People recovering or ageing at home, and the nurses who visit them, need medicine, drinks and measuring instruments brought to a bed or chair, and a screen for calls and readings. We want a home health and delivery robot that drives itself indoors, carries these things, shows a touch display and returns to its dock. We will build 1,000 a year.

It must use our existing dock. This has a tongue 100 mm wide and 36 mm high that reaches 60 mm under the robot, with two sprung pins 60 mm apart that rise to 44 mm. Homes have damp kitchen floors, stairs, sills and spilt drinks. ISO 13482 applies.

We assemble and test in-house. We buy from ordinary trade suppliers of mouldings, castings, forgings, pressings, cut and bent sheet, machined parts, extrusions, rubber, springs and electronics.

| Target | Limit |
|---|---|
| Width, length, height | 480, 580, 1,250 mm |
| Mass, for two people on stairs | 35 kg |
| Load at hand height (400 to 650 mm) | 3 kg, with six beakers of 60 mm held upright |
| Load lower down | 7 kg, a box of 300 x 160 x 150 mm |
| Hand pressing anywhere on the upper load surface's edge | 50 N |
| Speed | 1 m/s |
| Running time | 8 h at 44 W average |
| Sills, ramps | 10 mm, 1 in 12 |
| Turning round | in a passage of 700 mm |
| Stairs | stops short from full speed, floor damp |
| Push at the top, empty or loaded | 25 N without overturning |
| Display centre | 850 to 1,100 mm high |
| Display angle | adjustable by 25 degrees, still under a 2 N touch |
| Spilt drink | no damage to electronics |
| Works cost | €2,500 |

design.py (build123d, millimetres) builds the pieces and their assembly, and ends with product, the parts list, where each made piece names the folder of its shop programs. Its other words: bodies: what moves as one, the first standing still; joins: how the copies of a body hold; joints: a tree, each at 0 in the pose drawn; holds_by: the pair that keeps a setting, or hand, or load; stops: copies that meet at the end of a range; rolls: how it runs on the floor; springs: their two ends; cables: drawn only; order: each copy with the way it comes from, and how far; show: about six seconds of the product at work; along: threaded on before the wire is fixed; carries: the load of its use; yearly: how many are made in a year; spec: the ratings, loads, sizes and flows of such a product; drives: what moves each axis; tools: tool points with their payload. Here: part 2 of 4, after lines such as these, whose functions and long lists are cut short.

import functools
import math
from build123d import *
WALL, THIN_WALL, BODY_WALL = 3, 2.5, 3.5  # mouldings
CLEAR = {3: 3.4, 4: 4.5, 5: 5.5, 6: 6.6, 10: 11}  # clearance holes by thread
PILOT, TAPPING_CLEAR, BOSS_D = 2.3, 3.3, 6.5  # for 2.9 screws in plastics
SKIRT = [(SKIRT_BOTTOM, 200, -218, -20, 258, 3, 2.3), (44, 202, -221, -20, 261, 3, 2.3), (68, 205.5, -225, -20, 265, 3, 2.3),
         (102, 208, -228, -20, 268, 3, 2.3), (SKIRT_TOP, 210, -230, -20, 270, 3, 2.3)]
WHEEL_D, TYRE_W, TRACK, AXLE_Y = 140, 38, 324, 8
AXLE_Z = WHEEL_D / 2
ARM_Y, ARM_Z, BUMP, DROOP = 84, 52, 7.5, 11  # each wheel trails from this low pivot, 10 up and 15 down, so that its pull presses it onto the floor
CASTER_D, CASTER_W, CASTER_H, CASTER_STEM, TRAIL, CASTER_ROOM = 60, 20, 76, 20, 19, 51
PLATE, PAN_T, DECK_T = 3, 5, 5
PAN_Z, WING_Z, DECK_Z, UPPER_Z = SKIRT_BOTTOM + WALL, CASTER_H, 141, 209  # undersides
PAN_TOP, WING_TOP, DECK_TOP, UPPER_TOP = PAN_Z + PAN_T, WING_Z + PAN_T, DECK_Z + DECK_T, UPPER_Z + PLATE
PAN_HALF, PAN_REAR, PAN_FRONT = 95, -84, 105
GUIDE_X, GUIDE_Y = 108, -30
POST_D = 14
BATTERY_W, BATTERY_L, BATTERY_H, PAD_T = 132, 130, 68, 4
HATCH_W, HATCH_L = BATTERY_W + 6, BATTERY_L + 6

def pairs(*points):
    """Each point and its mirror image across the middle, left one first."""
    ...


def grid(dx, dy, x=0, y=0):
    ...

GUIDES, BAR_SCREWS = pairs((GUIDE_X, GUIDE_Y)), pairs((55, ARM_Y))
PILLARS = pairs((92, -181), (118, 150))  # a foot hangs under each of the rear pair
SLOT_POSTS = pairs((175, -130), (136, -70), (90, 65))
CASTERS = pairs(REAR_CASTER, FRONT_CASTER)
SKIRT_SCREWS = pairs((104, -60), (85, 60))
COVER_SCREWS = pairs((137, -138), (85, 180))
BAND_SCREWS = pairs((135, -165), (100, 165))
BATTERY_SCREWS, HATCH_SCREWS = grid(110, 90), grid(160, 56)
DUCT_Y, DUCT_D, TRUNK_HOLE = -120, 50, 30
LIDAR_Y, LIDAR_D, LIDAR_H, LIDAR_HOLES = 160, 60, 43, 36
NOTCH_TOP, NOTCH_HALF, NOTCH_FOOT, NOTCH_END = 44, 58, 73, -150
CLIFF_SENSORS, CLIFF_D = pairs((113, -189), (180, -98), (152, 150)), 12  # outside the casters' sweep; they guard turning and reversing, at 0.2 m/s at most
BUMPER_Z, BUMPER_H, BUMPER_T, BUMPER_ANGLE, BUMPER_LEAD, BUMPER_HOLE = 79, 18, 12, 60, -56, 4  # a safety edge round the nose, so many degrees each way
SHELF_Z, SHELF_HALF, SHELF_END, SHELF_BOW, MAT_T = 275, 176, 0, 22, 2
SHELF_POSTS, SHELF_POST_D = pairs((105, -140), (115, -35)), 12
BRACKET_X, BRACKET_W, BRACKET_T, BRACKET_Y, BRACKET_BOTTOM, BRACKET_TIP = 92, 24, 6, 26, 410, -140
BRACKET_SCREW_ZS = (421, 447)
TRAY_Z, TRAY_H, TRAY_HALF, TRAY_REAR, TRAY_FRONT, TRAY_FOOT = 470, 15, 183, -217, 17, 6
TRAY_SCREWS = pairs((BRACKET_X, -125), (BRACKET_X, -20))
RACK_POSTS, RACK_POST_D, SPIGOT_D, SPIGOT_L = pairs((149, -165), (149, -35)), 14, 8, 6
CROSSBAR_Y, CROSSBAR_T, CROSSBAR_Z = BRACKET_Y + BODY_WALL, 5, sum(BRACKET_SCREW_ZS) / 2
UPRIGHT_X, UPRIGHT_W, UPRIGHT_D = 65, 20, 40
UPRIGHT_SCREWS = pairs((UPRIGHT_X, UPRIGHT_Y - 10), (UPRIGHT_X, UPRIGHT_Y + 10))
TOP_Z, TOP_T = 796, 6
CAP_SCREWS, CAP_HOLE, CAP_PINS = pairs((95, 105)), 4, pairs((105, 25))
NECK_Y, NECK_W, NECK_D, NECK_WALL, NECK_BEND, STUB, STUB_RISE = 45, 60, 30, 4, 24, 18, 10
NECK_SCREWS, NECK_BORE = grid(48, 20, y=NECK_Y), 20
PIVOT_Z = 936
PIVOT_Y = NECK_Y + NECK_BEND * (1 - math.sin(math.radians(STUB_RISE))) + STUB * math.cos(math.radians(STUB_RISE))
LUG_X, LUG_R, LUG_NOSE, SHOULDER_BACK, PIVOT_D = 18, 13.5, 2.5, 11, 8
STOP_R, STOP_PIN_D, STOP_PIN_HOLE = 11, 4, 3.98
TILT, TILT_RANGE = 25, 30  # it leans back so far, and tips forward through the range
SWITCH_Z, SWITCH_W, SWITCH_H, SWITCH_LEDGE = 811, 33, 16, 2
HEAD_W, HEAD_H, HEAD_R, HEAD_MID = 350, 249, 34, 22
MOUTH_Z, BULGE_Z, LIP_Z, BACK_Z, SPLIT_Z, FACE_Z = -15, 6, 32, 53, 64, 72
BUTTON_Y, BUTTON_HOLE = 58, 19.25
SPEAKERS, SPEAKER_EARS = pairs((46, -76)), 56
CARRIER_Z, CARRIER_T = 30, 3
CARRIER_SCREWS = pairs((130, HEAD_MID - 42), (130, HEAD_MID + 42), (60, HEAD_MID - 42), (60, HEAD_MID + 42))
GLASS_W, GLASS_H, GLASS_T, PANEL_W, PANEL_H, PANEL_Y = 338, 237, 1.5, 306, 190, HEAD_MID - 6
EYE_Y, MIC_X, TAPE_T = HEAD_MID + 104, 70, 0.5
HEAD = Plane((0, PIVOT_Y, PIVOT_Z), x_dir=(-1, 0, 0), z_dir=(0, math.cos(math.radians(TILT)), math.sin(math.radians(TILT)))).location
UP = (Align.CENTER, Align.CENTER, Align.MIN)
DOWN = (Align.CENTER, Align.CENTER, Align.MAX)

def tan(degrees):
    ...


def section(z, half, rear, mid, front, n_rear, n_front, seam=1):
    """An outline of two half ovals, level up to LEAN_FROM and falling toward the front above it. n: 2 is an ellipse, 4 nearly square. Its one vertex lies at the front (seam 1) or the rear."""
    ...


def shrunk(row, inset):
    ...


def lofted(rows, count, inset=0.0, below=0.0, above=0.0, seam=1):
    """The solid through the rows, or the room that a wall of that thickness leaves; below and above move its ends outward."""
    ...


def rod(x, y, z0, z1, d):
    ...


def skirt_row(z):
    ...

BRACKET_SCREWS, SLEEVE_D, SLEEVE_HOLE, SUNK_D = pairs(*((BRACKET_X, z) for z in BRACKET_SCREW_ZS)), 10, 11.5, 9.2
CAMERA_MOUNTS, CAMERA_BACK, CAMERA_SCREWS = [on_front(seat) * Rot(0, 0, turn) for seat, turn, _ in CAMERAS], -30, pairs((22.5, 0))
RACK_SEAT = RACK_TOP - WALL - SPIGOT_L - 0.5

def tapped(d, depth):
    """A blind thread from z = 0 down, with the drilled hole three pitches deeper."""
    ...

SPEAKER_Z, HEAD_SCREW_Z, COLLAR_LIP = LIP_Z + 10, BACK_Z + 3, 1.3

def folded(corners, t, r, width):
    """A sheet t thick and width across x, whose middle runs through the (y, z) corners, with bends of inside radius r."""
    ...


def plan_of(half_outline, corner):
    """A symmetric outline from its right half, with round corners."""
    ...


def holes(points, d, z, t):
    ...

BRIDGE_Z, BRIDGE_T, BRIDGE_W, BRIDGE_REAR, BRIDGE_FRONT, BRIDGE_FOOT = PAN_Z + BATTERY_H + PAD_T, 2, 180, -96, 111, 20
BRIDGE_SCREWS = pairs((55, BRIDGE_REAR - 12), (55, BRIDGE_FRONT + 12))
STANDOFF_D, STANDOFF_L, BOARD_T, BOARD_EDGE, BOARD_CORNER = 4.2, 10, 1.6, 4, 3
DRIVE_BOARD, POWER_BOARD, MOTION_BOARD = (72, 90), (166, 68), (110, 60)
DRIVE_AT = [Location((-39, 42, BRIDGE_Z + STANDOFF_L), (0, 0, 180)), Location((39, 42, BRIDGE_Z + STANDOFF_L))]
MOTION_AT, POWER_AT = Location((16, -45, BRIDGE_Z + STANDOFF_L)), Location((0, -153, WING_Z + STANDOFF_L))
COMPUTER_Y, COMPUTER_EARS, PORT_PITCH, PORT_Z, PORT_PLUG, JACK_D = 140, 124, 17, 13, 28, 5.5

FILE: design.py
COMPUTER_PORTS = [PORT_PITCH * (k - 2.5) for k in range(6)]  # a round jack for 12 V; then USB for head, both depth cameras, lidar and the motion board's serial converter
COMPUTER_SCREWS = grid(COMPUTER_EARS, 24, y=COMPUTER_Y - 4)
# Joints of the harness: wheels and skirt under the bridge, reached through the battery's hatch; trunk and front shell on the upper deck
BASE_SOCKETS, TOWER_SOCKETS = [*pairs((79, 18)), (0, -80)], [*pairs((14, 14)), (-110, 70)]
LINK_CODES = {"Wheel": -6.5, "Skirt": -4, "Power trunk": -1.5, "Data trunk": 1, "Shell": 3.5}  # where each kind has its coding rib, so that no plug goes into a socket of another kind
PACK_SOCKET, PACK_W, PACK_L, PACK_NOSE, PACK_PINS = (-52, -40), 12, 26, 10, [(0, -6), (0, 6)]  # the battery plugs itself in as it is lifted into place
LIDAR_SCREWS = grid(LIDAR_HOLES, LIDAR_HOLES, y=LIDAR_Y)


def board_holes(size):
    return grid(size[0] - 2 * BOARD_EDGE, size[1] - 2 * BOARD_EDGE)


def placed_holes(place, size):
    return [tuple(round(v, 3) for v in (place * Pos(x, y)).position)[:2] for x, y in board_holes(size)]


BRIDGE_STANDOFFS = [*placed_holes(DRIVE_AT[0], DRIVE_BOARD), *placed_holes(DRIVE_AT[1], DRIVE_BOARD), *placed_holes(MOTION_AT, MOTION_BOARD)]
WING_STANDOFFS = placed_holes(POWER_AT, POWER_BOARD)
BOARD_SUPPORT = (4, -174)  # under the middle of the power board's row of plugs
PAN_ENDS, PAN_MID, WING_MID = (-190, 221), PAN_Z + PAN_T / 2, WING_Z + PAN_T / 2
PAN_FOLD = [(PAN_ENDS[0], WING_MID), (PAN_REAR, WING_MID), (PAN_REAR, PAN_MID), (PAN_FRONT, PAN_MID), (PAN_FRONT, WING_MID), (PAN_ENDS[1], WING_MID)]
BRIDGE_FOLD = [(y, z + BRIDGE_T / 2) for y, z in ((BRIDGE_REAR - BRIDGE_FOOT, WING_TOP), (BRIDGE_REAR, WING_TOP), (BRIDGE_REAR, BRIDGE_Z),
                                                  (BRIDGE_FRONT, BRIDGE_Z), (BRIDGE_FRONT, WING_TOP), (BRIDGE_FRONT + BRIDGE_FOOT, WING_TOP))]
BRACKET_FOLD = [(BRACKET_TIP, TRAY_Z - TRAY_FOOT - BRACKET_T / 2), (BRACKET_Y - BRACKET_T / 2, TRAY_Z - TRAY_FOOT - BRACKET_T / 2), (BRACKET_Y - BRACKET_T / 2, BRACKET_BOTTOM)]


def make_chassis_pan():
    (rear, front), ear_x, ear_y = PAN_ENDS, GUIDE_X + 10, GUIDE_Y + 11
    outline = [(104, rear), (145, -150), (145, -112), (PAN_HALF, PAN_REAR - 13), (PAN_HALF, PAN_REAR + 13), (ear_x, PAN_REAR + 16), (ear_x, ear_y),
               (PAN_HALF, ear_y), (PAN_HALF, PAN_FRONT + 13), (132, 140), (132, 192), (110, front)]
    with BuildPart() as pan:
        add(folded(PAN_FOLD, PAN_T, PAN_T, 300))
        extrude(plan_of(outline, 5), amount=WING_TOP + 1, mode=Mode.INTERSECT)
        with BuildSketch(Plane.XY.offset(PAN_Z)):  # the battery comes out through the floor
            RectangleRounded(BATTERY_W + 4, BATTERY_L + 4, 6)
        extrude(amount=PAN_T, mode=Mode.SUBTRACT)
        add(holes(GUIDES, CLEAR[4], PAN_Z, PAN_T) + holes(BAR_SCREWS, CLEAR[6], PAN_Z, PAN_T), mode=Mode.SUBTRACT)
        add(holes(CASTERS, CLEAR[10], WING_Z, PAN_T) + holes(PILLARS, CLEAR[6], WING_Z, PAN_T), mode=Mode.SUBTRACT)
        add(holes(WING_STANDOFFS, STANDOFF_D, WING_Z, PAN_T), mode=Mode.SUBTRACT)
        add(holes(SKIRT_SCREWS + HATCH_SCREWS, 3, PAN_Z, PAN_T) + holes(BRIDGE_SCREWS, 3, WING_Z, PAN_T), mode=Mode.SUBTRACT)  # M3
    return pan.part


def make_battery_hatch():
    x, y, ear_x, ear_y = HATCH_W / 2, HATCH_L / 2, 87, 36
    with BuildPart() as hatch:
        with BuildSketch():
            add(plan_of([(x, -y), (x, -ear_y), (ear_x, -ear_y), (ear_x, ear_y), (x, ear_y), (x, y)], 4))
            for points, d in ((BATTERY_SCREWS, CLEAR[4]), (HATCH_SCREWS, CLEAR[3] + 0.2)):
                with Locations(points):
                    Circle(d / 2, mode=Mode.SUBTRACT)
        extrude(amount=PLATE)
    return hatch.part


def make_battery_bridge():
    with BuildPart() as bridge:
        add(folded(BRIDGE_FOLD, BRIDGE_T, BRIDGE_T, BRIDGE_W))
        ends = bridge.edges().filter_by(Axis.Z).group_by(Axis.Y)
        fillet(ends[0] + ends[-1], 4)
        add(holes(BRIDGE_SCREWS, CLEAR[3] + 0.6, WING_TOP, BRIDGE_T) + holes(BRIDGE_STANDOFFS, STANDOFF_D, BRIDGE_Z, BRIDGE_T), mode=Mode.SUBTRACT)
        with BuildSketch(Plane.XY.offset(BRIDGE_Z)):
            with Locations(BASE_SOCKETS):
                Circle(CLEAR[6] / 2)
            with Locations(PACK_SOCKET):
                RectangleRounded(PACK_W + 0.4, PACK_L + 0.4, 1)
        extrude(amount=BRIDGE_T, mode=Mode.SUBTRACT)
    return bridge.part


def make_base_deck():
    outline = [(70, -208), (140, -182), (187, -140), (187, -52), (137, -40), (137, 156), (100, 193), (45, 200)]
    with BuildPart() as deck:
        with BuildSketch():
            add(plan_of(outline, 10))
            with Locations((0, 10)):
                RectangleRounded(150, 170, 15, mode=Mode.SUBTRACT)  # room for the boards' plugs and leads
            for points, d in ((GUIDES, CLEAR[4]), (PILLARS + SLOT_POSTS, CLEAR[6]), (COVER_SCREWS, 3), (LIDAR_SCREWS, CLEAR[3]), ([(0, DUCT_Y)], TRUNK_HOLE), ([(0, LIDAR_Y)], 16)):
                with Locations(points):
                    Circle(d / 2, mode=Mode.SUBTRACT)
        extrude(amount=DECK_T)
    return deck.part


def make_upper_deck():
    outline = [(70, -200), (140, -182), (187, -140), (187, -40), (168, 60), (110, 176)]
    with BuildPart() as deck:
        with BuildSketch():
            add(plan_of(outline, 12))
            with Locations((0, -40)):
                RectangleRounded(140, 60, 15, mode=Mode.SUBTRACT)
            for points, d in ((SLOT_POSTS + TOWER_SOCKETS, CLEAR[6]), (COMPUTER_SCREWS, 3), (UPRIGHT_SCREWS, CLEAR[5]), (SHELF_POSTS, CLEAR[4]), (BAND_SCREWS, TAPPING_CLEAR + 0.5), ([(0, DUCT_Y)], TRUNK_HOLE)):
                with Locations(points):
                    Circle(d / 2, mode=Mode.SUBTRACT)
        extrude(amount=PLATE)
    return deck.part


TOP_PLATE_WAYS = [(0, NECK_Y), (0, 92)]  # to the neck and to the power switch


def make_top_plate():
    with BuildPart() as plate:
        with BuildSketch():
            add(plan_of([(116, 14), (116, 90), (102, 116)], 8))
            for points, d in ((UPRIGHT_SCREWS + NECK_SCREWS, CLEAR[5]), (CAP_SCREWS, CAP_HOLE), (CAP_PINS, 4), (TOP_PLATE_WAYS, NECK_BORE)):
                with Locations(points):
                    Circle(d / 2, mode=Mode.SUBTRACT)
        extrude(amount=TOP_T)
    return plate.part


CROSSBAR_SCREWS = pairs(*((UPRIGHT_X, z) for z in BRACKET_SCREW_ZS))


def make_crossbar():
    with BuildPart() as bar:
        with BuildSketch():
            RectangleRounded(2 * BRACKET_X + 20, 46, 4)
            with Locations([(x, z - CROSSBAR_Z) for x, z in CROSSBAR_SCREWS]):
                Circle(CLEAR[5] / 2, mode=Mode.SUBTRACT)
            with Locations([(x, z - CROSSBAR_Z) for x, z in BRACKET_SCREWS]):
                Circle(2.5, mode=Mode.SUBTRACT)  # M5
            Circle(CLEAR[6] / 2, mode=Mode.SUBTRACT)  # for the trunk's tie
        extrude(amount=CROSSBAR_T)
    return bar.part


def make_tray_bracket():
    with BuildPart() as bracket:
        add(folded(BRACKET_FOLD, BRACKET_T, BRACKET_T, BRACKET_W))
        fillet(bracket.edges().filter_by(Axis.Z).group_by(Axis.Y)[0], 5)
        fillet(bracket.edges().filter_by(Axis.Y).group_by(Axis.Z)[0], 1.5)
        add(holes([(0, y) for _, y in TRAY_SCREWS[::2]], CLEAR[4], TRAY_Z - TRAY_FOOT - BRACKET_T, BRACKET_T), mode=Mode.SUBTRACT)
        with Locations(Plane.XZ.offset(-BRACKET_Y)), Locations([(0, z) for z in BRACKET_SCREW_ZS]):
            Cylinder(CLEAR[5] / 2, BRACKET_T, align=UP, mode=Mode.SUBTRACT)
    return bracket.part


# The yoke is two like halves. Each is screwed to its lug first, and the head's carrier then takes them where they stand
YOKE_T, YOKE_W, YOKE_X, YOKE_R, YOKE_SCREWS, YOKE_HOLE, BUTTON_WAY = 3, 36, LUG_X + 1, 9.5, grid(20, 26), 16, 11
YOKE_FOLD = [(3, CARRIER_Z - YOKE_T / 2), (YOKE_X + YOKE_T / 2, CARRIER_Z - YOKE_T / 2), (YOKE_X + YOKE_T / 2, -YOKE_R)]
YOKE_THREADS = [(y, x) for x, y in YOKE_SCREWS if x > 0]


def make_hinge_yoke():  # drawn with the pivot along y
    slot, swing = STOP_PIN_D + 0.3, TILT_RANGE / 2 - math.degrees(0.15 / STOP_R)
    with BuildPart() as yoke:
        add(folded(YOKE_FOLD, YOKE_T, YOKE_T, YOKE_W))
        with BuildSketch(Plane.XZ):
            with BuildLine():
                nose = CenterArc((0, 0), YOKE_R, 205, 130)
                flank = [(14, 8), (YOKE_W / 2, 20), (YOKE_W / 2, CARRIER_Z)]
                Polyline(nose @ 1, *flank, *((-x, z) for x, z in flank[::-1]), nose @ 0)
            make_face()
        extrude(amount=30, both=True, mode=Mode.INTERSECT)
        with BuildSketch(Plane.XZ):
            Circle(PIVOT_D / 2)
            with BuildLine(mode=Mode.PRIVATE) as track:
                CenterArc((0, 0), STOP_R, 90 - swing, 2 * swing)
            SlotArc(track.edge(), slot)
        extrude(amount=30, both=True, mode=Mode.SUBTRACT)
        add(holes(YOKE_THREADS, 3, CARRIER_Z - YOKE_T, YOKE_T), mode=Mode.SUBTRACT)  # M3
        add(holes([(0, 0)], YOKE_HOLE + 3, CARRIER_Z - YOKE_T, YOKE_T), mode=Mode.SUBTRACT)
    return yoke.part


HEAD_COMPUTER, HEAD_COMPUTER_X, HEAD_PORT, HEAD_PLUG = (96, 66), -92, (47, -17, BOARD_T + 5.5), 22
HEAD_COMPUTER_AT = Location((HEAD_COMPUTER_X, HEAD_MID, CARRIER_Z + STANDOFF_L))
CARRIER_STANDOFFS = placed_holes(HEAD_COMPUTER_AT, HEAD_COMPUTER)


def make_head_carrier():
    with BuildPart() as carrier:
        with BuildSketch():
            with Locations((0, HEAD_MID)):
                RectangleRounded(292, 100, 8)
            with Locations((75, HEAD_MID - 4)):
                RectangleRounded(80, 50, 8, mode=Mode.SUBTRACT)
            for points, d in ((CARRIER_SCREWS, TAPPING_CLEAR + 0.5), (YOKE_SCREWS, CLEAR[4]), (CARRIER_STANDOFFS, STANDOFF_D), ([(0, 0)], YOKE_HOLE), ([(0, BUTTON_Y)], BUTTON_WAY)):
                with Locations(points):
                    Circle(d / 2, mode=Mode.SUBTRACT)
        extrude(amount=CARRIER_T)
    return carrier.part


def bare_board(size):
    with BuildPart() as board:
        with BuildSketch():
            RectangleRounded(*size, BOARD_CORNER)
            with Locations(board_holes(size)):
                Circle(1.6, mode=Mode.SUBTRACT)
        extrude(amount=BOARD_T)
    return board.part


def make_drive_board():
    return bare_board(DRIVE_BOARD)


def make_power_board():
    return bare_board(POWER_BOARD)


def make_motion_board():
    return bare_board(MOTION_BOARD)


# ---------------------------------------------------------------- posts and uprights
def turned(profile):
    """A round piece from its half section of (radius, z); a third number rounds that corner."""
    with BuildPart() as piece:
        with BuildSketch(Plane.XZ) as section:
            Polygon(*(corner[:2] for corner in profile), align=None)
            for r, z, radius in (corner for corner in profile if len(corner) == 3):
                fillet(section.vertices().sort_by_distance((r, z))[0], radius)
        revolve(axis=Axis.Z)
    return piece.part


def post(d, length, thread, depth):
    """A round spacer, tapped from both ends."""
    with BuildPart() as spacer:
        Cylinder(d / 2, length, align=UP)
        chamfer(spacer.edges().filter_by(GeomType.CIRCLE), EDGE)
        with Locations(Plane.XY.offset(length), Plane(origin=(0, 0, 0), z_dir=(0, 0, -1))):
            add(tapped(thread, depth), mode=Mode.SUBTRACT)
    return spacer.part


EDGE = 0.5
GUIDE_THREAD, RACK_THREAD, HUB_THREAD, CLAMP_THREAD = (4, 11), (4, 11), (3, 8), (5, 12)  # size and depth
PILLAR, SLOT_POST, SHELF_POST = (POST_D, DECK_Z - WING_TOP, 6, 12), (POST_D, UPPER_Z - DECK_TOP, 6, 12), (SHELF_POST_D, SHELF_Z - BODY_WALL - UPPER_TOP, 4, 10)


def make_chassis_pillar():
    return post(*PILLAR)


REAR_FOOT_L, REAR_FOOT_STUD, REAR_FOOT_FLATS = WING_Z - 12, 15, 12  # it ends 12 above the floor, and catches the robot when it is pushed rearward


def make_rear_foot():  # z = 0 is the pan's underside; the M6 stud holds the pillar above
    r, end = POST_D / 2, -REAR_FOOT_L
    with BuildPart() as foot:
        add(turned([(0, end), (r - 1.5, end), (r, end + 1.5), (r, 0), (2.2, 0), (2.2, 2), (3, 2), (3, REAR_FOOT_STUD - EDGE), (3 - EDGE, REAR_FOOT_STUD), (0, REAR_FOOT_STUD)]))
        with Locations([(0, s * (REAR_FOOT_FLATS / 2 + 2), end) for s in (-1, 1)]):  # for a spanner
            Box(POST_D, 4, 12, align=UP, mode=Mode.SUBTRACT)
    return foot.part


def make_slot_post():
    return post(*SLOT_POST)


def make_shelf_post():
    return post(*SHELF_POST)


# Suspension
BUSH_BORE, BUSH_D, BUSH_L, BUSH_FLANGE, ARM_SHOULDER, ARM_THREAD = 12, 15, 12, 1.5, 25, 16  # ISO 2795 bushes on an ISO 7379 shoulder screw
CARRIER_W, BAR_HALF, BAR_W = ARM_SHOULDER - 2 * BUSH_FLANGE - 0.2, GUIDE_X - ARM_SHOULDER / 2, 2 * (ARM_Z - PAN_TOP)
BAR_THREAD, BAR_END_THREAD = (6, 11), (10, ARM_THREAD + 2)
CLAMP_FACE, TAIL_LOW, TAIL_HIGH, REBOUND_T, BUMP_Z, BUMP_T = -5.5, 1, 14, 5, 99.5, 4
SPRING_SEAT = AXLE_Z + TAIL_HIGH
GUIDE_L, GUIDE_D, GUIDE_STEP = DECK_Z - PAN_TOP, 8, BUMP_Z + BUMP_T - PAN_TOP
SPRING_D, SPRING_WIRE, SPRING_COILS, SPRING_L, SPRING_FREE = 20, 1.8, 13, DECK_Z - SPRING_SEAT, 88
# The anti-roll bar ties the two arms together: they swing freely as a pair, and against each other with 4 N a mm at the tyres, so that the wheels' wide track holds the tower against a push from the side
ROLL_D, ROLL_HOLE, ROLL_LEG, ROLL_SEAT, ROLL_BEND, ROLL_BACK, SET_SCREW, SET_SCREW_L = 5, 5.1, 42, 18, 15, 24, 4, 8
GUIDE_PROFILE = [(GUIDE_D / 2 - EDGE, 0), (GUIDE_D / 2, EDGE), (GUIDE_D / 2, GUIDE_STEP), (POST_D / 2, GUIDE_STEP), (POST_D / 2, GUIDE_L - EDGE), (POST_D / 2 - EDGE, GUIDE_L)]


def make_pivot_bar():
    with BuildPart() as bar:
        Box(2 * BAR_HALF, BAR_W, BAR_W)
        with Locations(*(Plane((s * BAR_HALF, 0, 0), z_dir=(s, 0, 0)) for s in (-1, 1))):
            add(tapped(*BAR_END_THREAD), mode=Mode.SUBTRACT)
        with Locations(*(Plane((x, 0, -BAR_W / 2), z_dir=(0, 0, -1)) for x, _ in BAR_SCREWS)):
            add(tapped(*BAR_THREAD), mode=Mode.SUBTRACT)
    return bar.part


def make_guide_post():
    with BuildPart() as guide:
        add(turned([(0, 0), *GUIDE_PROFILE, (0, GUIDE_L)]))
        with Locations(Plane.XY.offset(GUIDE_L), Plane(origin=(0, 0, 0), z_dir=(0, 0, -1))):
            add(tapped(*GUIDE_THREAD), mode=Mode.SUBTRACT)
    return guide.part


def make_suspension_spring():  # the room that its coils take
    return ring(SPRING_D, SPRING_D - 2 * SPRING_WIRE, SPRING_L)


RACK_POST_L = RACK_SEAT - TRAY_Z - WALL
RACK_POST_PROFILE = [(RACK_POST_D / 2 - EDGE, 0), (RACK_POST_D / 2, EDGE), (RACK_POST_D / 2, RACK_POST_L), (SPIGOT_D / 2, RACK_POST_L),
                     (SPIGOT_D / 2, RACK_POST_L + SPIGOT_L - EDGE), (SPIGOT_D / 2 - EDGE, RACK_POST_L + SPIGOT_L)]


def make_rack_post():
    with BuildPart() as rack_post:
        add(turned([(0, 0), *RACK_POST_PROFILE, (0, RACK_POST_L + SPIGOT_L)]))
        with Locations(Plane(origin=(0, 0, 0), z_dir=(0, 0, -1))):
            add(tapped(*RACK_THREAD), mode=Mode.SUBTRACT)
    return rack_post.part


CONTACT_D, CONTACT_T, CONTACT_STUD = 20, 3, 11
CONTACT_PROFILE = [(CONTACT_D / 2 - 1.5, -CONTACT_T), (CONTACT_D / 2, 1.5 - CONTACT_T), (CONTACT_D / 2, 0), (1.5, 0), (1.5, 2), (2, 2), (2, CONTACT_STUD - EDGE), (2 - EDGE, CONTACT_STUD)]


def make_charging_contact():  # an M4 stud on a round pad
    return turned([(0, -CONTACT_T), *CONTACT_PROFILE, (0, CONTACT_STUD)])


UPRIGHT_L, SLOT_LIP, CORE_D, UPRIGHT_THREAD = TOP_Z - UPPER_TOP, 1.8, 4.2, 16


def upright_section():
    """The 20 x 40 slotted profile, for M5 slot nuts."""
    slot = [(-3.1, 1), (-3.1, -SLOT_LIP), (-5.5, -SLOT_LIP), (-5.5, -3.4), (-2.8, -6.1), (2.8, -6.1), (5.5, -3.4), (5.5, -SLOT_LIP), (3.1, -SLOT_LIP), (3.1, 1)]
    mouths = [Location((0, s * UPRIGHT_D / 2), 90 - 90 * s) for s in (-1, 1)] + [Location((s * UPRIGHT_W / 2, y), -90 * s) for s in (-1, 1) for y in (-10, 10)]
    with BuildSketch() as profile:
        RectangleRounded(UPRIGHT_W, UPRIGHT_D, 1.5)
        with Locations(mouths):
            Polygon(*slot, align=None, mode=Mode.SUBTRACT)
        Polygon((-8.2, -2.7), (-5.8, -2.7), (-2.4, -6.1), (2.4, -6.1), (5.8, -2.7), (8.2, -2.7), (8.2, 2.7), (5.8, 2.7), (2.4, 6.1), (-2.4, 6.1), (-5.8, 2.7), (-8.2, 2.7), align=None, mode=Mode.SUBTRACT)
        with Locations((0, -10), (0, 10)):
            Circle(CORE_D / 2, mode=Mode.SUBTRACT)
    return profile.sketch


def make_upright():
    with BuildPart() as upright:
        extrude(upright_section(), amount=UPRIGHT_L)
        for z in (0, UPRIGHT_L - UPRIGHT_THREAD):
            add(holes([(0, -10), (0, 10)], 5, z, UPRIGHT_THREAD), mode=Mode.SUBTRACT)  # M5
    return upright.part


# ---------------------------------------------------------------- wheel drives
# Drawn about the wheel's middle, with z outward along the axle and y up.
AXLE_D, AXLE_FLATS, AXLE_BORE, AXLE_END, FLAT_END, LEAD_Z, LEAD_D = 15, 12, 8, -62, -30, -6, 7
BORE_END = LEAD_Z + 2
BRAKE_D, BRAKE_BACK, DISC_Z, DISC_T, BOSS_FLATS, BOSS_FLAT_END = 72, GUIDE_X + CARRIER_W / 2 - TRACK / 2, -27, 3, 36, -23  # the brake sits on the axle's flats, its disc on the hub cover's
BEARING_D, BEARING_W, INNER_BEARING, OUTER_BEARING = 32, 9, -19, 7  # 6002
SEAT_D, SPRING_AT = BEARING_D - 0.02, OUTER_BEARING - 1  # the turning outer rings sit tight; a wave spring loads one inner ring
STATOR_SEAT, STATOR_FLAT, STATOR_STEP, STATOR_D, STACK, TEETH, POLES = 18.03, 8, -2, 97, 18, 27, 30
RIM_D, RING_D, RING_W, SPLIT, HUB_BOLT_R, HUB_BOLTS = 122, 108, 20, -16, 57.5, 6
SEAL_D, SEAL_W, COVER_T, COVER_END, COVER_PILOT = 26, 5, 4, -28, RING_D - 0.08
ENCODER_D, ENCODER_BORE, ENCODER_W, ENCODER_AT = 56, 44, 3, SPLIT + 2.5
ENCODER_PILOT, ENCODER_LAND = ENCODER_BORE - 0.06, ENCODER_BORE + 6  # both are turned with the bearing's seat, so that the ring runs true within 0.05
AXLE_TIP, COLLAR_AT = OUTER_BEARING + BEARING_W, INNER_BEARING + BEARING_W
AXLE_PROFILE = [(AXLE_D / 2 - EDGE, AXLE_END), (AXLE_D / 2, AXLE_END + EDGE), (AXLE_D / 2, COLLAR_AT), (10, COLLAR_AT), (10, STATOR_STEP), (STATOR_SEAT / 2, STATOR_STEP),
                (STATOR_SEAT / 2, SPRING_AT - EDGE), (STATOR_SEAT / 2 - EDGE, SPRING_AT), (AXLE_D / 2, SPRING_AT), (AXLE_D / 2, AXLE_TIP - EDGE), (AXLE_D / 2 - EDGE, AXLE_TIP)]
CLAMP_SCREWS, CLAMP_W, CLAMP_L, CLAMP_T = [(0, -13), (0, 13)], 20, 42, 6
EYE = (ARM_Y - AXLE_Y, ARM_Z - AXLE_Z)
TAIL_END, TAIL_SLOT = GUIDE_Y - AXLE_Y - 15, (GUIDE_Y - AXLE_Y - 0.5, 19, GUIDE_D + 1)  # the slot's middle, length and width
ARM_NOSE, ARM_CROWN = (EYE[0] + 12, EYE[1] + 9), (22, TAIL_HIGH)  # the ends of its sloping back
ARM_OUTLINE = [(TAIL_END, TAIL_LOW, 2), (-28, TAIL_LOW, 7), (-22, CLAMP_FACE, 2), (26, CLAMP_FACE, 10), (EYE[0] - 8, EYE[1] - 12, 10), (EYE[0] + 12, EYE[1] - 12, 10),
               (*ARM_NOSE, 10), (*ARM_CROWN, 10), (TAIL_END, TAIL_HIGH, 2)]  # y, z and the corner's radius
ARM_SLOPE = math.degrees(math.atan2(ARM_CROWN[1] - ARM_NOSE[1], ARM_NOSE[0] - ARM_CROWN[0]))
ROLL_MOUTH = Location((0, *ARM_NOSE), (-ARM_SLOPE, 0, 0)) * Pos(0, -ROLL_BACK, 0)  # the anti-roll bar's hole stands square on that back, behind the pivot
SET_SCREW_AT = tuple((ROLL_MOUTH * Pos(0, 0, -ROLL_SEAT / 2)).position)[1:]


def make_wheel_axle():
    with BuildPart() as axle:
        add(turned([(AXLE_BORE / 2, AXLE_END), *AXLE_PROFILE, (0, AXLE_TIP), (0, BORE_END + 0.3 * AXLE_BORE), (AXLE_BORE / 2, BORE_END)]))
        with Locations([(0, s * (AXLE_FLATS / 2 + 2), FLAT_END) for s in (-1, 1)]):
            Box(AXLE_D, 4, FLAT_END - AXLE_END, align=DOWN, mode=Mode.SUBTRACT)
        with Locations((0, -STATOR_FLAT - 2, STATOR_STEP)):  # this flat takes the stator's torque
            Box(AXLE_D, 4, SPRING_AT - STATOR_STEP, align=UP, mode=Mode.SUBTRACT)
        with Locations(Plane((0, 0, LEAD_Z), z_dir=(0, 1, 0))):
            Cylinder(LEAD_D / 2, 12, align=UP, mode=Mode.SUBTRACT)
    return axle.part


def hub_shell_profile(stock=0.0):
    """Half section; stock lies on the rim, the magnet ring's seat and the bearing's seat."""
    s, lead, floor = stock, 0 if stock else EDGE, AXLE_TIP
    rim = [(RIM_D / 2 + s, 19), (RIM_D / 2 + s + 1, SPLIT - s), (RING_D / 2 - s, SPLIT - s), (50.5, 10)] if s else \
          [(RIM_D / 2 - 1, 19), (RIM_D / 2, 18), (RIM_D / 2, SPLIT + lead), (RIM_D / 2 - lead, SPLIT), (RING_D / 2 + lead, SPLIT), (RING_D / 2, SPLIT + lead), (RING_D / 2, RING_W / 2), (50.5, RING_W / 2)]
    seat = [(SEAT_D / 2 - s, OUTER_BEARING), (12.2, floor)] if s else [(SEAT_D / 2 + lead, OUTER_BEARING), (SEAT_D / 2, OUTER_BEARING + lead), (SEAT_D / 2, floor), (12.2, floor)]
    return [(0, 22), (19, 22), (22, 19), *rim, (50.3, 13), (48.3, 15), (22.5, 15), (20.5, 13), (20, OUTER_BEARING), *seat, (9, floor + 2), (0, floor + 2)]


def make_hub_shell():
    with BuildPart() as shell:
        add(turned(hub_shell_profile()))
        with Locations(Plane((0, 0, SPLIT), x_dir=(1, 0, 0), z_dir=(0, 0, -1))), PolarLocations(HUB_BOLT_R, HUB_BOLTS):
            add(tapped(*HUB_THREAD), mode=Mode.SUBTRACT)
    return shell.part


def hub_cover_profile(stock=0.0):
    """Half section; stock lies on the joint face, the pilot, the encoder ring's seat and both bores."""
    s, back, pilot = stock, SPLIT - COVER_T, COVER_PILOT / 2
    flange = [(RIM_D / 2 - 0.3, SPLIT + s), (pilot + s, SPLIT + s), (pilot + s - 0.2, SPLIT + 2.5)] if s else \
             [(RIM_D / 2 - 0.3, SPLIT), (pilot, SPLIT), (pilot, SPLIT + 2), (pilot - EDGE, SPLIT + 2.5)]
    bores = [(SEAT_D / 2 - s, COLLAR_AT), (SEAT_D / 2 - s - 0.3, INNER_BEARING + s, 1), (SEAL_D / 2 - s, INNER_BEARING + s), (SEAL_D / 2 - s - 0.4, COVER_END)] if s else \
            [(SEAT_D / 2 + EDGE, COLLAR_AT), (SEAT_D / 2, COLLAR_AT - EDGE), (SEAT_D / 2, INNER_BEARING), (SEAL_D / 2, INNER_BEARING), (SEAL_D / 2, COVER_END)]
    land, spigot = ENCODER_LAND / 2, ENCODER_PILOT / 2
    seat = [(land - s / 5, ENCODER_AT + s), (spigot + s, COLLAR_AT)] if s else \
           [(land, ENCODER_AT), (spigot, ENCODER_AT), (spigot, COLLAR_AT - EDGE), (spigot - EDGE, COLLAR_AT)]
    return [(19.7, COVER_END), (20, back, 1.5), (RIM_D / 2 - 0.5, back), *flange, (50.5, SPLIT + 2.5), (49.5, SPLIT, 1.5), (land + 0.5, SPLIT, 1), *seat, *bores]


def make_hub_cover():
    with BuildPart() as cover:
        add(turned(hub_cover_profile()))
        with Locations((0, 0, SPLIT)), PolarLocations(HUB_BOLT_R, HUB_BOLTS):
            Cylinder(CLEAR[3] / 2, COVER_T, align=DOWN, mode=Mode.SUBTRACT)
        with Locations([(0, s * (BOSS_FLATS / 2 + 2), BOSS_FLAT_END) for s in (-1, 1)]):
            Box(BOSS_FLATS, 4, BOSS_FLAT_END - COVER_END, align=DOWN, mode=Mode.SUBTRACT)
    return cover.part


def make_tyre():
    with BuildPart() as tyre:
        with BuildSketch(Plane.XZ) as tread:
            with BuildLine():
                Polyline((WHEEL_D / 2 - 2, -TYRE_W / 2), (RIM_D / 2 + 0.05, -TYRE_W / 2), (RIM_D / 2 + 0.05, TYRE_W / 2), (WHEEL_D / 2 - 2, TYRE_W / 2))
                ThreePointArc((WHEEL_D / 2 - 2, TYRE_W / 2), (WHEEL_D / 2, 0), (WHEEL_D / 2 - 2, -TYRE_W / 2))
            make_face()
            fillet(tread.vertices().group_by(Axis.X)[-1], 4)
        revolve(axis=Axis.Z)
    return tyre.part


def arm_outline():
    with BuildSketch() as side:
        Polygon(*(corner[:2] for corner in ARM_OUTLINE), align=None)
        for y, z, radius in ARM_OUTLINE:
            fillet(side.vertices().sort_by_distance((y, z))[0], radius)
    return side.face()

def make_wheel_carrier():  # the trailing arm, drawn about the axle's middle; the axle's slot opens downward
    slot_y, slot_l, slot_w = TAIL_SLOT
    with BuildPart() as carrier:
        extrude(Plane.YZ * arm_outline(), CARRIER_W / 2, both=True)
        Box(CARRIER_W, AXLE_D + 0.1, AXLE_FLATS, mode=Mode.SUBTRACT)
        with Locations(*(Plane((s * CARRIER_W / 2, *EYE), z_dir=(s, 0, 0)) for s in (-1, 1))):
            CounterSinkHole(BUSH_D / 2, BUSH_D / 2 + EDGE, CARRIER_W / 2, counter_sink_angle=90)
        with BuildSketch(Plane.XY.offset(CLAMP_FACE)):
            with Locations((0, slot_y)):
                SlotOverall(slot_l, slot_w, rotation=90)
        extrude(amount=TAIL_HIGH - CLAMP_FACE, mode=Mode.SUBTRACT)
        with Locations(*(Plane((x, y, CLAMP_FACE), z_dir=(0, 0, -1)) for x, y in CLAMP_SCREWS)):
            add(tapped(*CLAMP_THREAD), mode=Mode.SUBTRACT)
        with Locations(ROLL_MOUTH):
            add(turned([(0, 0), (ROLL_HOLE / 2, 0), (ROLL_HOLE / 2, -ROLL_SEAT), (0, -ROLL_SEAT - 0.3 * ROLL_HOLE)]), mode=Mode.SUBTRACT)
        with Locations(Plane((0, *SET_SCREW_AT), z_dir=(1, 0, 0))):  # M4, right through, so that one arm serves both sides
            Cylinder(SET_SCREW / 2, CARRIER_W, mode=Mode.SUBTRACT)
    return carrier.part


def make_anti_roll_bar():  # its legs' tips lie on z = 0
    with BuildPart() as bar:
        with BuildLine(Plane.XZ) as path:
            FilletPolyline((-GUIDE_X, 0), (-GUIDE_X, ROLL_LEG), (GUIDE_X, ROLL_LEG), (GUIDE_X, 0), radius=ROLL_BEND)
        with BuildSketch(Plane((-GUIDE_X, 0, 0))):
            Circle(ROLL_D / 2)
        sweep(path=path.line)
        chamfer(bar.edges().group_by(Axis.Z)[0], EDGE)
    return bar.part


def make_axle_clamp():
    with BuildPart() as clamp:
        with BuildSketch():
            RectangleRounded(CLAMP_W, CLAMP_L, 3)
            with Locations(CLAMP_SCREWS):
                Circle(CLEAR[5] / 2, mode=Mode.SUBTRACT)
        extrude(amount=CLAMP_T)
    return clamp.part


# ---------------------------------------------------------------- standard parts
def ring(outside, bore, height, z=0.0):
    return turned([(bore / 2, z), (outside / 2, z), (outside / 2, z + height), (bore / 2, z + height)])


def screw(d, length, head, key, socket_floor):
    """A shank under a head, given as (radius, z) from its underside, with a hexagon socket."""
    with BuildPart() as part:
        add(turned([(0, -length), (0.38 * d, -length), (d / 2, 0.12 * d - length), *head, (0, head[-1][1])]))
        with BuildSketch(Plane.XY.offset(socket_floor)):
            RegularPolygon(key / 2, 6, major_radius=False)
        extrude(amount=d, mode=Mode.SUBTRACT)
    return part.part


def cap_screw(d, length):  # ISO 4762
    r, key = {4: (3.5, 3), 5: (4.25, 4), 6: (5, 5)}[d]
    return screw(d, length, [(d / 2, 0), (r, 0), (r, 0.9 * d), (0.9 * r, d)], key, 0.45 * d)


def button_screw(d, length):  # ISO 7380
    r, key = {3: (2.85, 2), 4: (3.8, 2.5), 5: (4.75, 3), 6: (5.25, 4)}[d]
    return screw(d, length, [(d / 2, 0), (r, 0), (r, 0.08 * d), (0.8 * d, 0.3 * d), (0.42 * d, 0.55 * d)], key, 0.22 * d)


def countersunk_screw(d, length):  # ISO 10642
    return screw(d, length, [(d / 2, -0.62 * d), (1.12 * d, 0)], 2.5, -0.44 * d)


def set_screw(d, length):  # ISO 4026; its top lies on z = 0
    return screw(d, length, [(d / 2, 0)], d / 2, -0.6 * d)


def tapping_screw(d, length):  # pan head
    r, h = {2.9: (2.75, 2.4), 3.5: (3.3, 2.9)}[d]
    with BuildPart() as part:
        add(turned([(0, -length), (0.3, -length), (d / 2, 0.8 * d - length), (d / 2, 0), (r, 0), (r, h - 1), (r - 1, h), (0, h)]))
        with Locations((0, 0, 1.1)), PolarLocations(0, 2, angular_range=180):
            Box(3, 0.7, 2, align=UP, mode=Mode.SUBTRACT)
    return part.part


def nut(d, flats, height, collar=0.0):
    with BuildPart() as part:
        with BuildSketch():
            RegularPolygon(flats / 2, 6, major_radius=False)
        extrude(amount=height)
        if collar:
            Cylinder(0.46 * flats, height + collar, align=UP)
        Cylinder(d / 2, height + collar, align=UP, mode=Mode.SUBTRACT)
    return part.part


def slot_nut():  # z = 0 is the profile's face, and the slot runs along y
    with BuildPart() as part:
        with BuildSketch(Plane.XZ):
            Polygon((-2.9, -0.4), (-2.9, -SLOT_LIP), (-5.2, -SLOT_LIP), (-5.2, -3.3), (-3, -5.5), (3, -5.5), (5.2, -3.3), (5.2, -SLOT_LIP), (2.9, -SLOT_LIP), (2.9, -0.4), align=None)
        extrude(amount=6, both=True)
        Cylinder(2.5, 12, mode=Mode.SUBTRACT)
    return part.part


def hex_standoff(length):  # M5, male and female
    with BuildPart() as part:
        with BuildSketch():
            RegularPolygon(5, 6, major_radius=False)
        extrude(amount=length)
        Cylinder(2.5, 5, align=DOWN)
        add(rod(0, 0, length - 10, length, 5), mode=Mode.SUBTRACT)
    return part.part


def flanged_bush():  # s7 outside
    r, bore, end = (BUSH_D + 0.04) / 2, BUSH_BORE / 2 + 0.01, BUSH_FLANGE - BUSH_L
    return turned([(bore, end), (r - EDGE, end), (r, end + EDGE), (r, 0), (9, 0), (9, BUSH_FLANGE), (bore, BUSH_FLANGE)])


def grommet(hole, t, wall):
    r = hole / 2
    return turned([(r - wall, -2), (r, -2), (r + 0.6, 0), (r, 0), (r, t), (r + wall, t), (r + wall, t + 1.5), (r - wall, t + 1.5)])


LUG_Z, LUG_T, LUG_L = NOTCH_TOP + WALL + 3.2, 0.8, 12


def cable_lug():  # its barrel points to -y
    with BuildPart() as lug:
        with BuildSketch():
            Circle(4)
            Rectangle(4, LUG_L, align=(Align.CENTER, Align.MAX))
            Circle(2.15, mode=Mode.SUBTRACT)
        extrude(amount=LUG_T)
        with BuildSketch(Plane.XZ.offset(LUG_L)):
            with Locations((0, 2)):
                Circle(1.9)
        extrude(amount=-5)
    return lug.part


def push_tie(grip, reach, bundle):
    """A cable tie whose arrowhead snaps through a sheet under z = 0; its loop stands so far off, round a bundle along y."""
    with BuildPart() as tie:
        add(turned([(0, -grip - 3), (2, -grip - 3), (3.8, -grip), (3.2, -grip), (3.2, 0), (6, 0), (6, 1.5), (2, 1.5), (2, reach - bundle / 2), (0, reach - bundle / 2)]))
        with BuildSketch(Plane.XZ):
            with Locations((0, reach)):
                Circle(bundle / 2 + 1.3)
                Circle(bundle / 2, mode=Mode.SUBTRACT)
        extrude(amount=2.3, both=True)
    return tie.part


def axle_grommet():
    return turned([(3, -3), (5.5, -3), (5.5, 0), (AXLE_BORE / 2 + 0.3, 0), (AXLE_BORE / 2 + 0.3, 6), (3, 6)])


DISCS_T = 4
PIVOT_SHOULDER, PIVOT_THREAD = 1 + YOKE_T + DISCS_T, 8


def shoulder_screw(d, shoulder, thread, length, head_r, head_h, key):
    r = d / 2 - 0.02
    return screw(thread, shoulder + length, [(thread / 2, -shoulder), (r, -shoulder), (r, 0), (head_r, 0), (head_r, head_h - EDGE), (head_r - EDGE, head_h)], key, 0.4 * head_h)


LINK_W, LINK_H, SOCKET_L, PLUG_L, PLUG_NOSE = 20, 9, 24, 14, 10


def link_key(play, kind):
    """The nose of a 12-pole plug, along y; one corner is cut off, so that it goes in one way only, and a groove takes its own socket's coding rib."""
    x, low, high = LINK_W / 2 - 1.5 - play, 1 + play, LINK_H - 1 - play
    with BuildPart() as nose:
        with BuildSketch(Plane.XZ.offset(-SOCKET_L / 2)):
            Polygon((-x, low), (x - 2, low), (x, low + 2), (x, high), (-x, high), align=None)
            with Locations((LINK_CODES[kind], low)):
                Rectangle(1.5 + 2 * play, 4, mode=Mode.SUBTRACT)
        extrude(amount=PLUG_NOSE - play)
    return nose.part


def lead_socket(kind, grip):  # its mouth faces +y, and its arrowhead snaps through a sheet under z = 0
    with BuildPart() as socket:
        Box(LINK_W, SOCKET_L, LINK_H, align=UP)
        add(turned([(0, -grip - 3), (2, -grip - 3), (3.8, -grip), (3.2, -grip), (3.2, 0), (0, 0)]))
        add(link_key(0, kind), mode=Mode.SUBTRACT)
        with Locations((0, SOCKET_L / 2 - 5, LINK_H)):  # the latch's window
            Box(6.4, 3.4, 2, align=DOWN, mode=Mode.SUBTRACT)
    return socket.part


def lead_plug(kind):  # drawn where it sits in its socket
    with BuildPart() as plug:
        with Locations((0, (SOCKET_L + PLUG_L) / 2)):
            Box(LINK_W, PLUG_L, LINK_H, align=UP)
        add(link_key(0.1, kind))
        with BuildSketch(Plane.YZ):
            with Locations((SOCKET_L / 2 - 3.4, LINK_H - 1.1)):
                Polygon((-3, 0), (0, 0), (0, 0.6), align=None)
        extrude(amount=3, both=True)
    return plug.part


def pack_socket():  # z = 0 is the bridge's underside; its flange takes the push, and a barb at each end the pull
    tip, half = -PAD_T - PACK_NOSE, PACK_L / 2
    with BuildPart() as socket:
        with BuildSketch(Plane.XY.offset(tip)):
            RectangleRounded(PACK_W, PACK_L, 3)
        extrude(amount=12 - tip)
        chamfer(socket.edges().group_by(Axis.Z)[0], 2.5)
        Box(PACK_W + 6, PACK_L + 6, 2, align=DOWN)
        add(holes(PACK_PINS, 3.5, tip, PACK_NOSE), mode=Mode.SUBTRACT)
        with BuildSketch(Plane.YZ):
            Polygon((half - 0.5, BRIDGE_T), (half + 0.8, BRIDGE_T), (half - 0.5, BRIDGE_T + 7), align=None)
            mirror(about=Plane.YZ)
        extrude(amount=2.5, both=True)
    return socket.part


def port_plug():  # its shell goes into a port under z = 0
    with BuildPart() as plug:
        add(slab(16, 8, PORT_PLUG, 2))
        Box(12.04, 4.54, 9, align=DOWN)
    return plug.part


def supply_plug():  # its barrel goes into a jack under z = 0
    r = JACK_D / 2 + 0.02
    return turned([(0, -9), (r - EDGE, -9), (r, EDGE - 9), (r, 0), (5.5, 0), (5.5, PORT_PLUG - 8), (3.5, PORT_PLUG), (0, PORT_PLUG)])


def head_plug():  # M8, 8 poles
    return turned([(0, -6), (3.52, -6), (3.52, 0), (5, 0), (5, HEAD_PLUG - 6), (3.5, HEAD_PLUG), (0, HEAD_PLUG)])


# ---------------------------------------------------------------- bought units
# The Hall sensors lie in the mouths of every third slot, 0.8 from the magnets: 40 degrees apart, which is a third of an electrical turn
HALL_R, HALL_FIRST, HALL_PITCH, COIL_END = 47.5, 18.5 * 360 / TEETH, 3 * 360 / TEETH, -STACK / 2 - 4


def stator_core():
    with BuildPart() as core:
        with BuildSketch(Plane.XY.offset(-STACK / 2)):
            Circle(STATOR_D / 2)
            with PolarLocations(37, TEETH, 180 / TEETH):
                Polygon((0, -2.2), (9.6, -3.3), (10, -0.9), (13, -0.9), (13, 0.9), (10, 0.9), (9.6, 3.3), (0, 2.2), align=None, mode=Mode.SUBTRACT)
            Circle(32, mode=Mode.SUBTRACT)
        extrude(amount=STACK)
        with Locations((0, 0, -STACK / 2)), PolarLocations(HALL_R + 0.7, 3, HALL_FIRST, 3 * HALL_PITCH):
            Box(3, 4.2, 4, align=UP, mode=Mode.SUBTRACT)
        with BuildSketch(Plane.XY.offset(STATOR_STEP)):  # the spider
            with PolarLocations(22, 3, 30):
                Rectangle(22, 8)
        extrude(amount=5)
        add(rod(0, 0, STATOR_STEP, SPRING_AT - EDGE, 26))
        with BuildSketch():
            Circle(9)
            with Locations((0, -STATOR_FLAT - 2.02)):
                Rectangle(AXLE_D, 4, mode=Mode.SUBTRACT)
        extrude(amount=STACK / 2, both=True, mode=Mode.SUBTRACT)
    return core.part


def stator_winding():
    with BuildPart() as winding:
        with BuildSketch(Plane.YZ.offset(38)):
            RectangleRounded(8.4, -2 * COIL_END, 3)
            Rectangle(4.5, STACK, mode=Mode.SUBTRACT)
        coil = extrude(amount=8, mode=Mode.PRIVATE)
        with PolarLocations(0, TEETH):
            add(coil)
        add(ring(80, 74.5, 2, -STACK / 2 - 3))  # the links from coil to coil
    return winding.part


def hall_board():  # on the coils' ends; the chip at its inner edge reads the rim of the encoder ring
    with BuildPart() as board:
        with BuildSketch(Plane.XZ.rotated((0, 0, HALL_FIRST - 10))):
            Polygon((28.6, COIL_END - 1.2), (48, COIL_END - 1.2), (48, COIL_END), (28.6, COIL_END), align=None)
        revolve(axis=Axis.Z, revolution_arc=2 * HALL_PITCH + 20)
        with Locations((0, 0, COIL_END)):
            with PolarLocations(HALL_R, 3, HALL_FIRST, 3 * HALL_PITCH):
                Box(0.4, 3, 5, align=UP)
                with Locations((0, 0, 4.5)):
                    Box(1.5, 4, 3, align=UP)
            with PolarLocations(30.1, 1, HALL_FIRST + HALL_PITCH):
                Box(3, 4, 1.5, align=UP)
    return board.part


def with_flats(d, flats):
    with BuildSketch() as bore:
        Circle(d / 2)
        Rectangle(d, flats, mode=Mode.INTERSECT)
    return bore.face()


def wheel_brake():  # magnet, armature and end plate, drawn lifted and as one piece
    plate = DISC_Z + DISC_T + 0.2
    with BuildPart() as brake:
        add(turned([(0, BRAKE_BACK), (BRAKE_D / 2 - 1, BRAKE_BACK), (BRAKE_D / 2, BRAKE_BACK + 1), (BRAKE_D / 2, DISC_Z - 0.2), (21, DISC_Z - 0.2), (21, FLAT_END), (0, FLAT_END)]))
        add(ring(BRAKE_D, 45, 2.5, plate))
        with Locations((0, 0, DISC_Z - 0.2)), PolarLocations(BRAKE_D / 2 - 2.4, 3, 30):
            Cylinder(2, DISC_T + 0.4, align=UP)
        extrude(with_flats(AXLE_D + 0.06, AXLE_FLATS + 0.16), BRAKE_BACK, (0, 0, 1), mode=Mode.SUBTRACT)
    return brake.part


def brake_disc():
    with BuildPart() as disc:
        with BuildSketch(Plane.XY.offset(DISC_Z)):
            Circle(31)
            add(with_flats(40.6, BOSS_FLATS + 0.2), mode=Mode.SUBTRACT)
        extrude(amount=DISC_T)
    return disc.part


def encoder_ring():
    r, bore, top = ENCODER_D / 2, ENCODER_BORE / 2, ENCODER_AT + ENCODER_W
    return turned([(bore + EDGE, ENCODER_AT), (r, ENCODER_AT), (r, top), (bore, top), (bore, ENCODER_AT + EDGE)])


def magnet_ring():
    with BuildPart() as rotor:
        with BuildSketch(Plane.XY.offset(-RING_W / 2)):
            Circle(RING_D / 2 - 0.03)
            Circle(51, mode=Mode.SUBTRACT)
            with PolarLocations(50.2, POLES):
                Rectangle(2.2, 9)
        extrude(amount=RING_W)
    return rotor.part


def caster_stem():
    head, race, tip = CASTER_D + 1.5, CASTER_H - 5, CASTER_H + CASTER_STEM
    return turned([(0, head), (7, head), (7, head + 2.4), (5, head + 2.4), (5, race), (15, race), (15, CASTER_H), (5, CASTER_H), (5, tip), (0, tip)])


def caster_fork():
    hub, cheek, crown = (-TRAIL, CASTER_D / 2), 13, CASTER_D + 4
    with BuildPart() as fork:
        with BuildSketch(Plane.YZ):
            Polygon((hub[0] - 6, hub[1] - 3), (hub[0] + 6, hub[1] - 5), (13, crown - 4), (13, crown + 3), (-18, crown + 3), align=None)
            with Locations(hub):
                Circle(cheek)
        extrude(amount=13.5, both=True)
        Box(CASTER_W + 2, 80, crown, align=UP, mode=Mode.SUBTRACT)
        add(rod(0, 0, crown, CASTER_H - 5.1, 30))
        add(rod(0, 0, CASTER_D, CASTER_H, 10.2), mode=Mode.SUBTRACT)
        with Locations(*(Plane((0, *hub), z_dir=(s, 0, 0)) for s in (-1, 1))):  # the axle, and a domed cap over each of its ends
            add(turned([(0, 0), (3, 0), (3, 13), (cheek - 0.5, 13), (cheek - 2, 17, 3), (0, 17)]))
    return fork.part


def caster_wheel():
    r, w = CASTER_D / 2, CASTER_W / 2
    half = [(3.05, w + 0.8), (7, w + 0.8), (8, w - 2), (r - 8, w - 2), (r - 7, w), (r - 2.5, w), (r - 0.6, w - 1.2), (r, w - 3.5)]
    return turned([(x, -z) for x, z in half] + half[::-1])


def battery():
    with BuildPart() as pack:
        with BuildSketch():
            RectangleRounded(BATTERY_W, BATTERY_L, 6)
        extrude(amount=BATTERY_H)
        chamfer(pack.edges().group_by(Axis.Z)[-1], 2)
        add(holes(BATTERY_SCREWS, 4, 0, 9), mode=Mode.SUBTRACT)
        with Locations((*PACK_SOCKET, BATTERY_H - PACK_NOSE - 1)):
            add(slab(PACK_W + 0.6, PACK_L + 0.6, PACK_NOSE + 1, 3), mode=Mode.SUBTRACT)
            add(holes(PACK_PINS, 3.5, 0, PACK_NOSE))
    return pack.part


def slab(w, h, t, r=1.0):
    with BuildPart() as part:
        with BuildSketch():
            RectangleRounded(w, h, r)
        extrude(amount=t)
    return part.part


def navigation_computer():
    with BuildPart() as computer:
        add(slab(110, 62, 24, 4))
        with Locations((0, -4)):
            add(slab(COMPUTER_EARS + 10, 34, 2, 3))
        with Locations((0, 0, 24)), GridLocations(6, 0, 17, 1):
            Box(1.6, 56, 10, align=UP)
        with Locations((0, 0, 24)):
            Box(40, 40, 10, align=UP, mode=Mode.SUBTRACT)
        add(holes([(x, y - COMPUTER_Y) for x, y in COMPUTER_SCREWS], CLEAR[3], 0, 2), mode=Mode.SUBTRACT)
        with Locations([(x, -31, PORT_Z) for x in COMPUTER_PORTS[1:]]):
            Box(12, 19, 4.5, mode=Mode.SUBTRACT)
        with Locations((COMPUTER_PORTS[0], -31, PORT_Z)):
            Cylinder(JACK_D / 2, 19, rotation=(90, 0, 0), mode=Mode.SUBTRACT)
    return computer.part


def fan():
    with BuildPart() as part:
        add(slab(39, 39, 10, 3))
        add(rod(0, 0, 1, 10, 37), mode=Mode.SUBTRACT)
        Cylinder(8, 9, align=UP)
        with Locations((0, 0, 5)), PolarLocations(12.5, 7):
            Box(10, 7, 0.8, rotation=(35, 0, 0))
    return part.part


def lidar():
    with BuildPart() as scanner:
        add(turned([(0, 0), (LIDAR_D / 2, 0), (LIDAR_D / 2, 21), (26, 23), (25, LIDAR_H - 2), (22, LIDAR_H), (0, LIDAR_H)]))
        add(holes(grid(LIDAR_HOLES, LIDAR_HOLES), 3, 0, 7), mode=Mode.SUBTRACT)
    return scanner.part


def plug_sensor(d, length, grip):
    """A round sensor whose flange lies on z = 0; its body points to -z, and a barb holds a wall as thick as grip."""
    return turned([(0, -length), (d / 2 - 1, -length), (d / 2, 1 - length), (d / 2, -grip - 3), (d / 2 + 0.4, -grip), (d / 2, -grip), (d / 2, 0), (d / 2 + 2, 0), (d / 2 + 1.5, 1.2), (d / 2 - 2, 1.2), (d / 2 - 2, 0.6), (0, 0.6)])


def dock_receiver():  # its dome stands on z = 0
    r, grip = CLIFF_D / 2, THIN_WALL + 0.1
    return turned([(0, -14), (r - 1, -14), (r, -13), (r, -grip - 3), (r + 0.4, -grip), (r, -grip), (r, 0), (7.5, 0), (7.5, 5.5, 5), (0, 5.5)])


def safety_edge():  # a hollow rubber strip, drawn solid and where it is stuck on
    half, reach = BUMPER_H / 2, 2 * SKIRT[0][4]
    levels = ((-half, BUMPER_T / 3), (-half / 2, BUMPER_T), (half / 2, BUMPER_T), (half, BUMPER_T / 3))
    with BuildPart() as strip:
        with BuildSketch(Plane.XY.offset(BUMPER_Z)):
            with Locations((0, SKIRT[0][3])):
                Polygon((0, 0), (reach * tan(BUMPER_ANGLE), reach), (-reach * tan(BUMPER_ANGLE), reach), align=None)
        extrude(amount=BUMPER_H, both=True)
        add(Solid.make_loft([section(*shrunk(skirt_row(BUMPER_Z + up), -out), -1) for up, out in levels], ruled=True), mode=Mode.INTERSECT)
        add(lofted(SKIRT, 6, -0.05, seam=-1), mode=Mode.SUBTRACT)
    return strip.part


def depth_camera():  # its back lies on z = 0
    with BuildPart() as camera:
        add(slab(90, 25, 25, 10))
        add(holes(CAMERA_SCREWS, 3, 0, 5) + holes([(-28, 0), (8, 0), (28, 0)], 9, 24, 1), mode=Mode.SUBTRACT)
    return camera.part


def stop_button():
    return turned([(0, -38), (10.5, -38), (10.5, -14), (11, -14), (11, 0), (14.5, 0), (14.5, 7), (9, 8), (9, 13), (20, 13), (20, 18), (17, 22), (10, 24), (0, 24.5)])


def display_button():  # its bezel lies on z = 0
    return turned([(0, -19), (8, -19), (8, -10), (9.5, -10), (9.5, 0), (11.5, 0), (11, 1.5), (8.5, 1.5), (8.5, 0.8), (8, 0.8), (8, 1.4), (0, 1.7)])


SWITCH_THROW = 6


def switch_body():  # its bezel lies on z = 0, and a barb at each end holds the wall
    half, grip = SWITCH_W / 2 - SWITCH_LEDGE, THIN_WALL + 0.2
    with BuildPart() as body:
        with BuildSketch():
            SlotOverall(2 * half, SWITCH_H - 2 * SWITCH_LEDGE)
        extrude(amount=-15)
        with BuildSketch():
            SlotOverall(SWITCH_W - 0.6, SWITCH_H - 0.6)
        extrude(amount=1)
        with BuildSketch(Plane.XZ):
            Polygon((half - 0.5, -grip - 6), (half + 0.6, -grip), (half - 0.5, -grip), align=None)
            mirror(about=Plane.YZ)
        extrude(amount=1.5, both=True)
        with BuildSketch(Plane.XY.offset(1)):
            SlotOverall(SWITCH_W - 6, SWITCH_H - 6)
        extrude(amount=-5, mode=Mode.SUBTRACT)
        with BuildSketch(Plane.XY.offset(-4)):
            Rectangle(SWITCH_THROW + 8, 4.2)
        extrude(amount=-2, mode=Mode.SUBTRACT)
        with BuildSketch(Plane.XY.offset(-6)):
            Rectangle(SWITCH_THROW + 14, 7)
        extrude(amount=-2.2, mode=Mode.SUBTRACT)
    return body.part


def switch_slider():
    with BuildPart() as slider:
        with BuildSketch(Plane.XY.offset(-4)):
            SlotOverall(SWITCH_W - 6.4 - SWITCH_THROW, SWITCH_H - 6.4)
        extrude(amount=2)
        add(rod(1, 0, -2, 1.5, 8.5))
        with Locations((0, 0, -4)):
            Box(8, 4, 2.1, align=DOWN)
        with Locations((0, 0, -6.1)):
            Box(12, 6.8, 2, align=DOWN)
    return slider.part


def touch_glass():
    with BuildPart() as glass:
        add(slab(GLASS_W, GLASS_H, GLASS_T, HEAD_R - 6))
        add(holes(pairs((MIC_X, EYE_Y - HEAD_MID)), 2, 0, GLASS_T) + holes([(0, EYE_Y - HEAD_MID)], 7, 0, GLASS_T), mode=Mode.SUBTRACT)
    return glass.part


def glass_tape():
    with BuildPart() as tape:
        add(slab(GLASS_W, GLASS_H, TAPE_T, HEAD_R - 6))
        add(slab(GLASS_W - 16, GLASS_H - 16, TAPE_T, HEAD_R - 14), mode=Mode.SUBTRACT)
    return tape.part


def head_computer():
    with BuildPart() as computer:
        add(bare_board(HEAD_COMPUTER))
        with Locations((-8, 0, BOARD_T)):
            Box(44, 40, 4, align=UP)
            with GridLocations(4.2, 0, 11, 1):
                Box(1.2, 40, 13, align=UP)
        with Locations((40, HEAD_PORT[1], BOARD_T), (40, 10, BOARD_T)):
            Box(14, 15, 11, align=UP)
        with Locations(Plane(HEAD_PORT, z_dir=(1, 0, 0))):
            Cylinder(3.5, 6.5, align=DOWN, mode=Mode.SUBTRACT)
    return computer.part


def head_camera():
    with BuildPart() as camera:
        Box(34, 12, BOARD_T, align=DOWN)
        add(turned([(0, 0), (4, 0), (4, 2.3), (2.5, 2.3), (2, 1.8), (0, 1.8)]))
    return camera.part


def speaker():  # its ears lie on z = 0, and its gasket on the grille
    reach = SPEAKER_Z - LIP_Z - THIN_WALL
    with BuildPart() as unit:
        with Locations((0, -3, -reach)):
            add(slab(47, 30, reach + 2, 8))
            add(slab(43, 26, 2.5, 6), mode=Mode.SUBTRACT)
        add(slab(SPEAKER_EARS + 8, 9, 2, 4))
        add(rod(0, -3, 2, 9, 22))
        add(holes(pairs((SPEAKER_EARS / 2, 0)), TAPPING_CLEAR, 0, 2), mode=Mode.SUBTRACT)
    return unit.part


# ---------------------------------------------------------------- places
def facing(origin, way):
    """A place whose z points that way."""
    return Plane(origin, z_dir=way).location


def standing(points, z):
    return [Pos(x, y, z) for x, y in points]


def hanging(points, z):
    return [Pos(x, y, z) * Rot(180, 0, 0) for x, y in points]


SIDES = (-1, 1)
WHEELS = [Plane((s * TRACK / 2, AXLE_Y, AXLE_Z), x_dir=(0, s, 0), z_dir=(s, 0, 0)).location for s in SIDES]
CARRIERS = [Pos(s * GUIDE_X, AXLE_Y, AXLE_Z) for s in SIDES]
PIVOTS = [facing((0, PIVOT_Y, PIVOT_Z), (s, 0, 0)) for s in SIDES]
ARM_PIVOTS = [facing((s * GUIDE_X, ARM_Y, ARM_Z), (s, 0, 0)) for s in SIDES]
SET_SCREWS = [carrier * facing((s * (ROLL_D / 2 + SET_SCREW_L), *SET_SCREW_AT), (s, 0, 0)) for s, carrier in zip(SIDES, CARRIERS)]
ROLL_BAR = Pos(0, AXLE_Y, AXLE_Z) * ROLL_MOUTH * Pos(0, 0, -ROLL_SEAT)
YOKES = [HEAD * Rot(0, 0, s * 90) for s in SIDES]
